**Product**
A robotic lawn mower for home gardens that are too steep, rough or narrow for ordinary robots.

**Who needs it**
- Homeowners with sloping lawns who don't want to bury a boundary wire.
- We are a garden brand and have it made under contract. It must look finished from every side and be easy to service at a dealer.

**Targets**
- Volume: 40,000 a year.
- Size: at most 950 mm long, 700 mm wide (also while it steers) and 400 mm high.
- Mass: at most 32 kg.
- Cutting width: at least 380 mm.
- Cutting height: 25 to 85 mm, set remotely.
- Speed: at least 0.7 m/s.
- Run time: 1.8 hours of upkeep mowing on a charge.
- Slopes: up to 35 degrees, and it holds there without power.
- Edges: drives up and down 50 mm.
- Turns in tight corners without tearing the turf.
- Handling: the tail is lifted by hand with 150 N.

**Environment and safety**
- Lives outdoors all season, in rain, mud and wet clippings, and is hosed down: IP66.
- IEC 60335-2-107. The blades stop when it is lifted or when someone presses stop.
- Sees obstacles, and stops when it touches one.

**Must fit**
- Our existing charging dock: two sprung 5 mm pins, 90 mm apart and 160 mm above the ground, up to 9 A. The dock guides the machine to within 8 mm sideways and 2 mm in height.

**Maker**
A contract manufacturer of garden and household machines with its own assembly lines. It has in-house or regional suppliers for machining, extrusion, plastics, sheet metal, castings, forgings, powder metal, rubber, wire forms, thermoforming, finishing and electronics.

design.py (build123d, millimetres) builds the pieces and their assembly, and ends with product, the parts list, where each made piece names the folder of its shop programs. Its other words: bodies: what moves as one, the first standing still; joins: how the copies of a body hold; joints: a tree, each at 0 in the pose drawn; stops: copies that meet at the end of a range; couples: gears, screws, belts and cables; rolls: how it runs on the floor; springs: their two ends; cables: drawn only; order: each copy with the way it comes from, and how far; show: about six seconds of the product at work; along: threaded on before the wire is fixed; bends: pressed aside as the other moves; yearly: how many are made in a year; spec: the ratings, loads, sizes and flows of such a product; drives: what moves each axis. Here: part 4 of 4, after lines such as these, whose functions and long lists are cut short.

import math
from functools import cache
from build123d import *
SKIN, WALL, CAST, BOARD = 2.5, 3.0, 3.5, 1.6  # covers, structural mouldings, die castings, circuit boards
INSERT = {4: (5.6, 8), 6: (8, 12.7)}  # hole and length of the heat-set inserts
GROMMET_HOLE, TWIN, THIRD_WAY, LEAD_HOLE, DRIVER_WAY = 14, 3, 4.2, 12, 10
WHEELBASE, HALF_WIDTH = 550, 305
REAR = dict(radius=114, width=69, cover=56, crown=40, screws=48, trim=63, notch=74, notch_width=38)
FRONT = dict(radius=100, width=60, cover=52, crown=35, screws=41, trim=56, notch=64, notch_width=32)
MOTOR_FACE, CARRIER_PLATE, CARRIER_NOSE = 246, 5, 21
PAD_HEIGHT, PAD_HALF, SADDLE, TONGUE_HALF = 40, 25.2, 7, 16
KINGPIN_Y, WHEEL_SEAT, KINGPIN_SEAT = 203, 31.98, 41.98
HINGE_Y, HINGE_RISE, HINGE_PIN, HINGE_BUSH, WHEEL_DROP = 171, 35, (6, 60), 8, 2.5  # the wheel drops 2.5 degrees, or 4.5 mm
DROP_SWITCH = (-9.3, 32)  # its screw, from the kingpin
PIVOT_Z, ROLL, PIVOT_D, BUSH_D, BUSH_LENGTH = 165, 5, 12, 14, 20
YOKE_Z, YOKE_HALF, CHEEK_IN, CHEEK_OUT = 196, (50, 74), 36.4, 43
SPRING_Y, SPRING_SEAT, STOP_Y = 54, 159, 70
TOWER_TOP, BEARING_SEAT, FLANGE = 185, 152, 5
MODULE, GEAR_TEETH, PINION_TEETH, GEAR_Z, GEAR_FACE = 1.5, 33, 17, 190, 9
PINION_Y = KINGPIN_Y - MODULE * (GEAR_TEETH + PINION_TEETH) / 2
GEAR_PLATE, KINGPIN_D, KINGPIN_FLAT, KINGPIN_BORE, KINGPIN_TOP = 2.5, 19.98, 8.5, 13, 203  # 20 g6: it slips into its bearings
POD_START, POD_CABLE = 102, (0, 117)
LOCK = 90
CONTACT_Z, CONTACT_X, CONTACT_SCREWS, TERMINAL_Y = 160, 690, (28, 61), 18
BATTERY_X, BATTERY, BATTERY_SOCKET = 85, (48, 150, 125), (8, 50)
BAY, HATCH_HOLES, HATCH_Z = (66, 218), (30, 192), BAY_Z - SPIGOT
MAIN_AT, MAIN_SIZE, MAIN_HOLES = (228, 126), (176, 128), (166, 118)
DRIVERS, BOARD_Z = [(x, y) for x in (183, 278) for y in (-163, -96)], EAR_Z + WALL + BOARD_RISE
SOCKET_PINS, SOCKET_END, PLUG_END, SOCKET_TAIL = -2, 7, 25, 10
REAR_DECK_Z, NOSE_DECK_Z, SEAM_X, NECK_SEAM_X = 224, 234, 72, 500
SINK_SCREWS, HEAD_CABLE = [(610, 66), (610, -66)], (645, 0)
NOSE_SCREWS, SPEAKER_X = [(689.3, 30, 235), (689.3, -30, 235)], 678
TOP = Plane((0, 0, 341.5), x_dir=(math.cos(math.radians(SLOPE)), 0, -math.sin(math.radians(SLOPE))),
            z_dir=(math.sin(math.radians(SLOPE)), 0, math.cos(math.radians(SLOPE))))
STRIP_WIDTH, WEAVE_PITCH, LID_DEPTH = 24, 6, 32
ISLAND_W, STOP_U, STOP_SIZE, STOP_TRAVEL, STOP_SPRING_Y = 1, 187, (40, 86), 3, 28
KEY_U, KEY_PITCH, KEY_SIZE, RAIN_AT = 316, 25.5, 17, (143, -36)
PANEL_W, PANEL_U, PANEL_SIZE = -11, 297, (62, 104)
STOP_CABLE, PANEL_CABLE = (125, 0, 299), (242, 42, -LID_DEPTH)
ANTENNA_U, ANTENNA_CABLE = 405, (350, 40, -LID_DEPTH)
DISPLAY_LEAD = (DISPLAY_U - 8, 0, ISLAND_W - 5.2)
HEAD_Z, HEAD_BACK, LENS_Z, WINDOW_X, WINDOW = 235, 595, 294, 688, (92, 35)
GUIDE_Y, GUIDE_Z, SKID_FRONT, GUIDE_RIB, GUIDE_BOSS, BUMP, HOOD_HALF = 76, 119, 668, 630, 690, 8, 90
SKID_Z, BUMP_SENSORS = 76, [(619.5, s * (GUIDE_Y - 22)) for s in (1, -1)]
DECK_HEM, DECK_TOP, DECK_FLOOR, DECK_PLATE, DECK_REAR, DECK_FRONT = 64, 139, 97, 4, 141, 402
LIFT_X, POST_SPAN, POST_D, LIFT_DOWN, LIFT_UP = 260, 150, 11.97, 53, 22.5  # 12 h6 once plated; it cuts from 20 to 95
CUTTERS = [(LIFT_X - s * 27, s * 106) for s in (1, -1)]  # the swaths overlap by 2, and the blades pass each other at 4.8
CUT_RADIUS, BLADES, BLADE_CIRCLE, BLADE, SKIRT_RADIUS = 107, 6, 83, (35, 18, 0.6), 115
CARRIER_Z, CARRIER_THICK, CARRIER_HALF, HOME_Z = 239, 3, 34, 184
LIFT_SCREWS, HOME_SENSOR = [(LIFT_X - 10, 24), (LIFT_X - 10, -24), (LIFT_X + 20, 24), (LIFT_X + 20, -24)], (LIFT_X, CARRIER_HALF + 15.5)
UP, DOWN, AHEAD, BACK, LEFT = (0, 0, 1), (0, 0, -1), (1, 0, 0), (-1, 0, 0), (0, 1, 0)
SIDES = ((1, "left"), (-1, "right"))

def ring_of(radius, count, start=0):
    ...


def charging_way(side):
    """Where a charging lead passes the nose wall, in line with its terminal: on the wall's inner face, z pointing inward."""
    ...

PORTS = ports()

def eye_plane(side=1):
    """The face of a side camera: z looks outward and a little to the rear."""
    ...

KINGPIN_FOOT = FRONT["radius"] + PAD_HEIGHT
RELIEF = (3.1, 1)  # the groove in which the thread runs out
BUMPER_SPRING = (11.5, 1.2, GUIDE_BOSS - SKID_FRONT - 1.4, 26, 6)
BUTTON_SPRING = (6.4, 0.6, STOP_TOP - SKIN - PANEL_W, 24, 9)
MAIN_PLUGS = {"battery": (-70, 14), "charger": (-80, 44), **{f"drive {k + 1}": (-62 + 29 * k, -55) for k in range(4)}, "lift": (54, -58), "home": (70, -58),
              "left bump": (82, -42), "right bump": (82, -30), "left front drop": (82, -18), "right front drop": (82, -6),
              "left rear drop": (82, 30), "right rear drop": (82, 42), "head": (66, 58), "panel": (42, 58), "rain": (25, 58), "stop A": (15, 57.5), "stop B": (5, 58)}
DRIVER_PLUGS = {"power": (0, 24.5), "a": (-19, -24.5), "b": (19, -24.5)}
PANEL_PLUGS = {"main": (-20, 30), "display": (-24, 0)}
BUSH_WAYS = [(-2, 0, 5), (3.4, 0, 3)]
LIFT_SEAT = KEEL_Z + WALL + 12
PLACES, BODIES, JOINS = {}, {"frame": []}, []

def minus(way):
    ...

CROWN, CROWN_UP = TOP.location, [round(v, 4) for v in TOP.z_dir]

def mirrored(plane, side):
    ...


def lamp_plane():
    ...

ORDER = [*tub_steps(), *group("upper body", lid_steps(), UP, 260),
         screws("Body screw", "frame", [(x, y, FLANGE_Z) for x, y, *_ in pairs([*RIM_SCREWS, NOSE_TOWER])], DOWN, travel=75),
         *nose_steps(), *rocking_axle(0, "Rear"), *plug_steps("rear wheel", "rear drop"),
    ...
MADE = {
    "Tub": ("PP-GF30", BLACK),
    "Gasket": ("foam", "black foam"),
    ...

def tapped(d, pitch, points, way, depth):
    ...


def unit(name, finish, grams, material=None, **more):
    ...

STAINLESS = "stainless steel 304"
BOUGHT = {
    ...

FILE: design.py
    "Hinge pin": {"bought": "ISO2338 6x60", "finish": "stainless steel"},
    "Hollow dowel": unit("hollow dowel 6 x 4.3 x 5", "steel", 0.5, "steel C45"),
    "Grommet": unit("split sealing grommet for a 14 mm hole", "black rubber", 1, "rubber EPDM"),
    "Twin grommet": unit("split sealing grommet for a 14 mm hole, two ways", "black rubber", 1, "rubber EPDM"),
    "Charging grommet": unit("split sealing grommet for an 8 mm hole, way of 5", "black rubber", 0.4, "rubber EPDM"),
    "Steering grommet": unit("split sealing grommet for a 14 mm hole, ways of 5, 5 and 3", "black rubber", 1, "rubber EPDM"),
    "Sensor grommet": unit("split sealing grommet for a 14 mm hole, three ways of 3", "black rubber", 1, "rubber EPDM"),
    "Vent plug": unit("push-in membrane vent for a 14 mm hole, IP67", "black rubber", 1, "rubber EPDM"),
    "Circlip": unit("circlip DIN 471 20 x 1.2", "blackened steel", 1.3, "spring steel", flexible=True),
    "E-clip": {"bought": "DIN6799 9"},
    **{f"Insert M{d}": unit(f"knurled heat-set insert M{d} x {length} for a {hole} mm hole", "brass", grams, "brass C360", threads=tapped(d, pitch, [(0, 0, 0)], DOWN, length))
       for (d, (hole, length)), pitch, grams in zip(INSERT.items(), (0.7, 1), (1, 2.8))},
    "Washer M4": unit("large washer ISO 7093 4.3 x 12 x 1", "stainless steel", 0.8, STAINLESS),
    "Washer M6": unit("large washer ISO 7093 6.4 x 18 x 1.6", "stainless steel", 2.8, STAINLESS),
    "Washer M8": {"bought": "ISO7089 M8", "finish": "stainless steel"},
    "Sealing washer": unit("stainless washer 4.3 x 9 with bonded EPDM seal", "stainless steel", 0.4, STAINLESS),
    "Guide screw": unit("shoulder screw ISO 7379 8 x 60, M6", "stainless steel", 30, STAINLESS,
                        threads=[{"male": True, "d": 6, "pitch": 1, "from": [0, 0, GUIDE_RIB - GUIDE_BOSS], "to": [0, 0, GUIDE_RIB - GUIDE_BOSS - 11]}]),
    # Every metric screw, the blade screws too, is set with medium threadlocker, which is not listed
    **{name: {"bought": size, "finish": "stainless steel"} for name, size in (
        ("Small screw", "TAPPING 2.9x9.5"), ("Short screw", "TAPPING 4.2x13"), ("Body screw", "TAPPING 4.2x16"), ("Yoke screw", "TAPPING 4.8x16"),
        ("Motor screw", "ISO4762 M4x12"), ("Screw M3", "ISO7380 M3x8"), ("Screw M4", "ISO7380 M4x10"), ("Screw M5x10", "ISO7380 M5x10"),
        ("Screw M5x12", "ISO7380 M5x12"), ("Screw M6", "ISO7380 M6x12"), ("Screw M4x12", "ISO7380 M4x12"), ("Disc screw", "ISO7380 M4x8"))},
    "Cover screw": {"bought": "TAPPING 3.5x13", "finish": "#55565a paint"},
}
PIECES = {name: {"folder": name.lower().replace(" ", "_"), "material": material, "finish": finish} for name, (material, finish) in MADE.items()}
PIECES["Blade screw"]["threads"] = [{"male": True, "d": 4, "pitch": 0.7, "from": [0, 0, -RELIEF[1]], "to": [0, 0, -6.5]}]


def hinge(name, on, at, axis, moves=None, **more):
    return {"name": name, "type": "hinge", "on": on, "moves": moves or name, "at": list(at), "axis": list(axis), **more}


def slide(name, on, moves, at, axis, travel):
    return {"name": name, "type": "slide", "on": on, "moves": moves, "at": list(at), "axis": list(axis), "range": travel}


def on_crown(*point):
    return list(TOP.from_local_coords(point))


AXLES = (("rear", 0, 1), ("front", WHEELBASE, 2))
# An axle rocks over a bump or a hollow under one wheel
JOINTS = [hinge(kind + " roll", "frame", (x, 0, PIVOT_Z), AHEAD, kind + " axle", range=[-ROLL, ROLL]) for kind, x, _ in AXLES]
JOINTS += [slide("deck lift", "frame", "lift carrier", (LIFT_X, 0, CARRIER_Z), UP, [-LIFT_DOWN, LIFT_UP]),
           hinge("lift screw", "frame", (LIFT_X, 0, LIFT_SEAT), UP),
           # What meets its ramps lifts the deck; set lower than drawn it floats further, up to the same stop
           {**slide("deck float", "lift carrier", "deck", (LIFT_X, 0, CARRIER_Z), UP, [0, LIFT_UP]), "holds_by": "load"},
           slide("bumper", "frame", "bumper", (SKID_FRONT, 0, GUIDE_Z), BACK, [0, BUMP]),  # hit at one end, it swings 2.8 degrees instead
           slide("stop button", "frame", "stop button", on_crown(STOP_U, 0, 0), minus(CROWN_UP), [0, STOP_TRAVEL])]
DRIVES = [{"joint": "deck lift", "by": ["Lift motor-1", "Lead screw-1"], "rated": 150, "peak": 300, "speed": 5}]
COUPLES = [{"follows": "lift screw", "drive": "deck lift", "ratio": -180, "between": ["Lead screw-1", "Lead nut-1"], "unit": True}]
for k, ((side, hand), centre) in enumerate(zip(SIDES, CUTTERS), 1):
    # On the ground a carrier bears on its saddle; lifted, it drops by its weight, and its switch loses the motor
    JOINTS += [hinge(f"{hand} {kind} drop", on, (x, side * HINGE_Y, size["radius"] + HINGE_RISE), (-side, 0, 0), f"{hand} {kind} carrier",
                     range=[0, WHEEL_DROP], holds_by="load") for (kind, x, _), size, on in zip(AXLES, (REAR, FRONT), ("rear axle", hand + " knuckle"))]
    JOINTS += [hinge(hand + " rear wheel", hand + " rear carrier", (0, side * MOTOR_FACE, REAR["radius"]), LEFT),
               hinge(hand + " steering", "front axle", (WHEELBASE, side * KINGPIN_Y, TOWER_TOP), UP, hand + " knuckle", range=[-LOCK, LOCK]),
               hinge(hand + " pinion", "front axle", (WHEELBASE, side * PINION_Y, GEAR_Z), UP),
               hinge(hand + " front wheel", hand + " front carrier", (WHEELBASE, side * MOTOR_FACE, FRONT["radius"]), LEFT),
               hinge(hand + " disc", "deck", (*centre, DECK_FLOOR), UP)]
    JOINTS += [hinge(f"{hand} blade {n + 1}", hand + " disc", PLACES["Blade"][(k - 1) * BLADES + n].position, UP) for n in range(BLADES)]
    COUPLES.append({"follows": hand + " pinion", "drive": hand + " steering", "ratio": -GEAR_TEETH / PINION_TEETH,
                    "between": [f"Steering pinion-{k}", f"Steering gear-{k}"]})
    DRIVES += [{"joint": hand + " rear wheel", "by": [f"Wheel motor-{k}", f"Wheel shaft-{k}"], "rated": 8, "peak": 18, "speed": 410, "brake": True},
               {"joint": hand + " front wheel", "by": [f"Wheel motor-{k + 2}", f"Wheel shaft-{k + 2}"], "rated": 8, "peak": 18, "speed": 460, "brake": True},
               {"joint": hand + " steering", "by": [f"Steering motor-{k}", f"Steering shaft-{k}"], "rated": 6, "peak": 12, "speed": 90},
               {"joint": hand + " disc", "by": [f"Cutter motor-{k}", f"Cutter shaft-{k}"], "rated": 0.6, "peak": 1.2, "speed": 16800}]

STOPS = [{"joint": kind + " roll", "at": s * ROLL, "between": [kind.capitalize() + " beam-1", f"Yoke-{k}"]} for kind, _, k in AXLES for s in (1, -1)]
STOPS += [{"joint": f"{hand} {kind} drop", "at": at, "between": [f"Motor carrier-{2 * n - 2 + k}", f"Saddle-{2 * n - 2 + k}"]}
          for kind, _, n in AXLES for k, (_, hand) in enumerate(SIDES, 1) for at in (0, WHEEL_DROP)]
STOPS += [{"joint": joint, "at": at, "between": between} for joint, at, between in (
    ("deck float", 0, ["Washer M6-1", "Lift carrier-1"]), ("deck float", LIFT_UP, ["Deck-1", "Tub-1"]),
    ("deck lift", -LIFT_DOWN, ["Lift carrier-1", "Ball bushing-1"]), ("deck lift", LIFT_UP, ["Deck-1", "Tub-1"]),
    ("bumper", 0, ["Guide screw-1", "Skid-1"]), ("bumper", BUMP, ["Bumper back-1", "Skid-1"]),
    ("stop button", 0, ["Stop button-1", "Top cover-1"]), ("stop button", STOP_TRAVEL, ["Stop button-1", "Stop bracket-1"]))]
SPRINGS = []
for k, (side, _) in enumerate(SIDES, 1):
    SPRINGS += [{"copy": f"Axle spring-{2 * n - 2 + k}", "from": [kind + " axle", [x, side * SPRING_Y, SPRING_SEAT]], "to": ["frame", [x, side * SPRING_Y, YOKE_Z]]}
                for kind, x, n in AXLES]
    SPRINGS += [{"copy": f"Bumper spring-{k}", "from": ["bumper", [GUIDE_BOSS, side * GUIDE_Y, GUIDE_Z]],
                 "to": ["frame", [GUIDE_BOSS - BUMPER_SPRING[2], side * GUIDE_Y, GUIDE_Z]]},
                {"copy": f"Button spring-{k}", "from": ["frame", on_crown(STOP_U, side * STOP_SPRING_Y, PANEL_W)],
                 "to": ["stop button", on_crown(STOP_U, side * STOP_SPRING_Y, PANEL_W + BUTTON_SPRING[2])]}]


def cable(d, *runs, finish="black rubber"):
    """runs: a body's name, then the points that move with it."""
    route = [(run[0], Vector(p)) for run in runs for p in run[1:]]
    ways = [(route[min(k + 1, len(route) - 1)][1] - route[max(k - 1, 0)][1]).normalized() for k in range(len(route))]
    return {"d": d, "finish": finish, "through": [[body, [round(v, 1) for v in p], [round(v, 2) for v in way]] for (body, p), way in zip(route, ways)]}


def main_plug(name):
    """The end of a lead in its plug on the main board, and the point over it."""
    x, y = MAIN_PLUGS[name]
    return [(MAIN_AT[0] + x, MAIN_AT[1] + y, BOARD_Z + BOARD + rise) for rise in (3, 16)]


def driver_plug(number, name):
    (x0, y0), (x, y) = DRIVERS[number - 1], DRIVER_PLUGS[name]
    return [(x0 + x, y0 + y, BOARD_Z + BOARD + rise) for rise in (3, 16)]


def panel_plug(name):
    x, y = PANEL_PLUGS[name]
    return [on_crown(PANEL_U + x, y, PANEL_W - BOARD - drop) for drop in (2, 7)]


def to_socket(name, lead_in=8):
    """The end of a lead inside the tub."""
    return [PORTS[name][1].from_local_coords((0, 0, -WALL - SOCKET_TAIL - d)) for d in (lead_in, 0)]


def from_plug(name):
    """The start of a lead outside the tub: from the socket's pins out through its moulded-on plug."""
    return [PORTS[name][1].from_local_coords((0, 0, z)) for z in (SOCKET_PINS, PLUG_END, PLUG_END + 5)]


def through_hole(x, y, z, way=-1, reach=7):
    return [(x, y, z + WALL / 2 - way * reach), (x, y, z + WALL / 2), (x, y, z + WALL / 2 + way * reach)]


def through_lid(way):
    """From the tub up through a grommet in the lid's crown."""
    return [on_crown(*way[:2], w - LID_DEPTH) for w in (-11, -2, 4)]


# Rails. Battery, 21.6 V, 80 A peak, on an XT90 plug; charged at 9 A from the nose contacts through a fuse and diode.
#   Logic rail, 21.6 V, fused 5 A, behind a transistor: the OK key or the dock turns it on, the controller holds it, and a long press turns it off.
#     It feeds the relay coils, the brakes, and the 5 V converters of main board (3 A: computer, cameras, lights, panel, switches) and drivers (0.5 A each).
#   Two drive rails, each behind a 40 A relay: 18 A rated, 38 A peak. Each feeds two drivers, through a 25 A fuse and three 9 A pins each.
#     A bypass precharges each rail, and keeps the bridges' own 26 mA alive while the relay is open, so that they brake the discs.
# Drivers 1 and 3: rear and front wheels, 4 A rated and 9 A peak each. Drivers 2 and 4: a cutter, 9 A and 17 A, and a steering motor, 1 A and 2.5 A.
#   Each motor's cable carries its three phases and its Hall sensors, a steering motor's its encoder too, a wheel motor's its brake.
# Stop: two sealed normally-closed switches on leads of their own, so that a broken lead stops the mower too. Switch A clears a latch, which drops
#   relays and brakes and tells the drivers; only the OK key sets it again. Switch B goes to the controller, which drops them by its own transistors,
#   compares the two, and watches both rails for a welded contact. The brakes, 13 N m at each wheel, hold without power; 40 degrees of slope ask 5.
# Lift: four switches, each of which sees its motor only while that wheel bears; two dropped wheels stop the discs. Tilt: an accelerometer.
# Also on the main board: lift motor, 0.8 A, with its pulses; home switch; two bumper switches; rain sensor; panel board (keys, serial display);
#   vision computer (three cameras, two lights, antenna, speaker).
# All that hangs under the tub plugs into sockets in its walls. The leads to lid, nose panel and battery have loops: these lift 130 mm or more while plugged.
CABLES = [cable(9, ["frame", (BATTERY_X + BATTERY_SOCKET[0], BATTERY_SOCKET[1], HATCH_Z + BATTERY[2] + 8), (94, 44, 232), (96, 10, 262), (98, -40, 262), (102, -62, 238),
                    (108, -30, 220), (110, 30, 216), (104, 96, 210), (106, 130, 196), (120, 140, 186), (MAIN_AT[0] - MAIN_SIZE[0] / 2, MAIN_AT[1] + MAIN_PLUGS["battery"][1], BOARD_Z + 6)], finish="red rubber"),
          cable(8, ["frame", *main_plug("drive 1"), (156, 50, 216), (146, 0, 222), (150, -80, 224), (172, -128, 214), *driver_plug(1, "power")[::-1]]),
          cable(8, ["frame", *main_plug("drive 2"), (182, 56, 214), (162, 28, 220), (161, -28, 220), (175, -61, 214), *driver_plug(2, "power")[::-1]]),
          cable(8, ["frame", *main_plug("drive 3"), (244, 68, 217), (336, 56, 218), (374, 6, 218), (358, -72, 220), (296, -130, 213), *driver_plug(3, "power")[::-1]]),
          cable(8, ["frame", *main_plug("drive 4"), (272, 58, 207), (338, 42, 206), (361, 0, 206), (343, -44, 208), (294, -64, 211), *driver_plug(4, "power")[::-1]]),
          cable(4, ["frame", *main_plug("lift"), (292, 52, 196), (304, 36, 176), (308, 29, 160), (308, 21, 149), (308, 12.5, LIFT_SEAT + 3)]),
          cable(3, ["frame", *main_plug("home"), (286, 52, 201), (266, 45, 200), (LIFT_X, HOME_SENSOR[1] - 9, HOME_Z + 7)]),
          cable(5, ["frame", *main_plug("panel"), (276, 152, 210), (330, 104, 226), (396, 76, 236), (384, 50, 250), (292, 58, 252), (246, 47, 260), *through_lid(PANEL_CABLE),
                    on_crown(250, 39, -22.5), on_crown(268, 33, -23), *panel_plug("main")[::-1]]),
          cable(5, ["frame", *main_plug("head"), (304, 150, 206), (370, 92, 216), (440, 60, 230), (490, -24, 236), (550, -20, 226), (604, 3, 214), (630, 3, 212),
                    *through_hole(HEAD_CABLE[0], TWIN, NOSE_DECK_Z - WALL, 1), (642, 1, 264), (630, 0, 274), (617, 0, 276)]),
          cable(5, ["frame", on_crown(ANTENNA_U - 25, 16, 3 - LID_DEPTH), on_crown(362, 30, 14 - LID_DEPTH), *through_lid(ANTENNA_CABLE)[::-1],
                    (384, 26, 244), (500, 14, 228), (570, 4, 212), (604, -3, 213), (632, -3, 213),
                    *through_hole(HEAD_CABLE[0], -TWIN, NOSE_DECK_Z - WALL, 1), (641, -10, 262), (628, -14, 272), (617, -14, 274)]),
          cable(1, ["frame", on_crown(DISPLAY_LEAD[0], 0, ISLAND_W - 5), on_crown(DISPLAY_LEAD[0] + 1, 0, PANEL_W), on_crown(258, 0, PANEL_W - 4), panel_plug("display")[0]],
                finish="orange plastic"),
          cable(2, ["frame", (617, 8, 268), (640, 12, 252), (660, 8, 241), (SPEAKER_X - 10, 6, NOSE_DECK_Z + 4)]),
          cable(3, ["frame", (617, 0, 292), (634, -8, 300), (644, -32, 284), (652, -16, 262), (652, 24, 266), (650, 26, 288), (657, 4, 294), (WINDOW_X - 19, 0, LENS_Z)],
                finish="orange plastic")]
ON_TOP = {"rain": [(134, -14, -17), (140, -32, -13), (*RAIN_AT, ISLAND_W - SKIN - 4)],
          "stop A": [(138, 14, -12), (156, 25, -8.8), (168, 23, -8.8), (172.5, 12, -8), (STOP_U - 11, 6, -8)],
          "stop B": [(138, -8, -11), (158, -22, -8.8), (180, -22, -8.8), (198, -19, -8.8), (202, -10, -8), (STOP_U + 11, -6, -8)]}
for (name, way), (dx, dy), dz in zip(ON_TOP.items(), ring_of(TWIN, 3), (0, 4, -4)):
    CABLES.append(cable(3, ["frame", *main_plug(name), (246 + dz, 140, 214), (296, 92, 236 + dz), (276, 72, 256 + dz), (170, 62, 262 + dz), (132, 18, 272 + dz),
                            *through_hole(STOP_CABLE[0] + dx, dy, STOP_CABLE[2] - WALL, 1), *(on_crown(*p) for p in way)]))
# From the boards to the sockets
CABLES += [cable(d, ["frame", *plug_end, *way, *to_socket(name, 4 if "cutter" in name else 8)]) for name, d, plug_end, way in (
    ("left rear wheel", 5, driver_plug(1, "b"), [(190, -168, 209), (140, -122, 214), (130, -60, 208), (130, 60, 208), (126, 128, 204), (118, 146, 194)]),
    ("right rear wheel", 5, driver_plug(1, "a"), [(150, -180, 207), (124, -156, 198)]),
    ("left front wheel", 5, driver_plug(3, "b"), [(312, -172, 208), (366, -110, 204), (408, -24, 182), (446, 12, 132)]),
    ("right front wheel", 5, driver_plug(3, "a"), [(276, -172, 208), (358, -112, 198), (410, -40, 180), (448, -14, 130)]),
    ("left steering", 5, driver_plug(2, "b"), [(226, -110, 214), (326, -92, 206), (384, -20, 188), (440, 30, 146)]),
    ("right steering", 5, driver_plug(4, "b"), [(316, -112, 204), (412, -58, 184), (434, -44, 168), (452, -37, 132)]),
    ("left cutter", 5, driver_plug(2, "a"), [(160, -100, 209), (154, -40, 200), (158, 16, 184), (182, 31, 176), (205, 24, 166), (208, 20, 153)]),
    ("right cutter", 5, driver_plug(4, "a"), [(268, -104, 207), (300, -52, 196), (311, -24, 176), (312, -19, 158)]),
    ("left rear drop", 3, main_plug("left rear drop"), [(296, 152, 203), (200, 152, 206), (130, 172, 200)]),
    ("right rear drop", 3, main_plug("right rear drop"), [(296, 156, 206), (170, 140, 212), (123, 70, 216), (122, -70, 216), (118, -164, 202)]),
    ("left front drop", 3, main_plug("left front drop"), [(330, 100, 200), (420, 72, 178), (452, 68, 136)]),
    ("right front drop", 3, main_plug("right front drop"), [(332, 108, 203), (416, 0, 176), (448, -62, 140)]),
    ("left bump", 3, main_plug("left bump"), [(330, 82, 197), (420, 62, 176), (448, 66, 120)]),
    ("right bump", 3, main_plug("right bump"), [(330, 90, 199), (414, -8, 172), (446, -64, 122)]))]
for (side, hand), centre in zip(SIDES, CUTTERS):
    eye, flip = eye_plane(side), lambda *points: [(x, side * y, z) for x, y, z in points]
    front = lambda *points: [(WHEELBASE + side * x, side * y, z) for x, y, z in points]
    rear_top, front_top, switch_y = REAR["radius"] + PAD_HEIGHT, KINGPIN_FOOT, KINGPIN_Y + DROP_SWITCH[1] - 5
    into_pod = lambda dx, dy: front(*((dx, POD_CABLE[1] + dy, z) for z in (141, 150, 157)))
    (wheel_x, *_), (drop_x, *_) = BUSH_WAYS
    CABLES += [
        cable(5, ["frame", *from_plug(hand + " rear wheel")],
              ["rear axle", *flip((36, 158, 188), (12, 188, 186), (1, KINGPIN_Y - 2, 172), (0, KINGPIN_Y - 2, rear_top + 2))],
              [hand + " rear carrier", *flip((0, KINGPIN_Y, rear_top - 6))]),
        cable(3, ["frame", *from_plug(hand + " rear drop")],
              ["rear axle", *flip((34, 194, 190), (12, 207, 184), (1, KINGPIN_Y + 4, 168), (0, KINGPIN_Y + 4, rear_top + 2), (0, KINGPIN_Y + 12, rear_top - 4), (0, switch_y, rear_top - 4))]),
        cable(5, ["frame", *from_plug(hand + " front wheel"), *flip((546, 26, 116), (556, 60, 122))],
              ["front axle", *front((TWIN, 88, 136.5), (TWIN, 108, 134)), *into_pod(TWIN, 0), *front((TWIN, 126, 176), (TWIN, 128, 194), (2, 146, 210), (0, 188, 216))],
              [hand + " knuckle", *front(*((wheel_x, KINGPIN_Y, z) for z in (KINGPIN_TOP + 3, TOWER_TOP, front_top + 4)))],
              [hand + " front carrier", *front((0, KINGPIN_Y, front_top - 6))]),
        cable(5, ["frame", *from_plug(hand + " steering"), *flip((540, 46, 119), (545, 68, 126))],
              ["front axle", *front((-TWIN, 88, 136.5), (-TWIN, 108, 134)), *into_pod(-TWIN, 0), *front((-TWIN, 122, 165), (-TWIN, PINION_Y - 35, 168))]),
        cable(3, ["frame", *from_plug(hand + " front drop"), *flip((536, 76, 130))],
              ["front axle", *flip((542, 96, 134.5), (548, 114, 130)), *into_pod(0, THIRD_WAY), *front((-2, 127.5, 178), (-2, 129, 194), (-3, 148, 208), (2, 190, 213))],
              [hand + " knuckle", *front(*((drop_x, KINGPIN_Y, z) for z in (KINGPIN_TOP + 3, TOWER_TOP, front_top + 4)),
                                         (2, KINGPIN_Y + 6, front_top - 3), (0, KINGPIN_Y + 14, front_top - 4), (0, switch_y, front_top - 4))]),
        # Each cutter's lead winds round its motor, and the turn opens and closes with the lift
        cable(7, ["frame", *from_plug(hand + " cutter")],
              ["deck", *((centre[0] + side * x, centre[1] + side * y, z) for x, y, z in ((-40, -14, 136), (-38, 20, 126), (-12, 41, 119), (18, 39, 118), (30, 19, 118)))]),
        cable(5, ["frame", (CONTACT_X - 5.2, side * TERMINAL_Y, CONTACT_Z), (681, side * TERMINAL_Y, CONTACT_Z + 0.3),
                  *(charging_way(side).from_local_coords((0, 0, w)) for w in (-5, 0, 7)), (651, side * 17, 174), (638, 4 + side * 13, 191), (620, 12 + side * 5, 206), (590, 16 + side * 3, 210),
                  (500, 22 + side * 3, 212), (440, 54 + side * 3, 218), (330, 118 + side * 3, 216), (176, 146 + side * 3, 216), *main_plug("charger")[::-1]],
              finish="red rubber" if side > 0 else "black rubber"),
        cable(3, ["frame", *from_plug(hand + " bump"), *flip((560, 78, 100), (586, 50, 96), (598, 66, 122), (614, 63, 130), (BUMP_SENSORS[0][0], GUIDE_Y - 13, GUIDE_Z + 3))]),
        cable(2, ["frame", (617, side * 16, 298), (626, side * 30, 310), (618, side * 58, 320), (619, side * 74, 318), tuple(eye.from_local_coords((0, 0, -15)))], finish="orange plastic"),
        cable(2, ["frame", (617, side * 18, 270), (642, side * 20, 256), (668, side * 27, 249), (677, side * 54, 245), (670, side * 92, 243),
                  tuple((mirrored(lamp_plane(), side) * Pos(0, 0, 2)).position)])]

product = {
    "name": "Four-wheel-drive robotic lawn mower",
    "yearly": 40000,
    "pieces": {**PIECES, **BOUGHT},
    "bodies": BODIES,
    "joins": JOINS,
    "joints": JOINTS,
    "stops": STOPS,
    "couples": COUPLES,
    "drives": DRIVES,
    "springs": SPRINGS,
    "bends": [[f"Button tip-{k}", f"Stop switch-{k}"] for k in (1, 2)],
    "cables": CABLES,
    "rolls": {"along": [1, 0, 0], "wheels": [[f"{hand} {kind} wheel", f"{kind.capitalize()} tyre-{k}"] for kind, *_ in AXLES for k, (_, hand) in enumerate(SIDES, 1)]},
    "order": ORDER,
    "show": [{"move": {"deck lift": -40}, "seconds": 1},
             {"move": {"roll": 500, "left disc": 2160, "right disc": -2160}, "seconds": 2, "steady": True},
             {"move": {"left steering": -70, "right steering": 70, "left disc": 3240, "right disc": -3240}, "seconds": 1},
             {"move": {"left steering": 0, "right steering": 0, "left disc": 4320, "right disc": -4320}, "seconds": 1},
             {"move": {"roll": 0, "deck lift": 0}, "seconds": 1.5}],
    # Tub, panel room and steering gears are sealed; under the stop button and in the head, water drains past units that are sealed themselves
    "spec": {"size": [843, 610, 351], "grams": 29000, "volts": 21.6, "watts": 150, "ip": 66, "run_hours": 1.8,
             "loads": [{"on": "Handle-1", "newtons": 150, "way": [0, 0, 1], "at": [-86, 0, 347]}]},  # the tail lifted by its handle
}
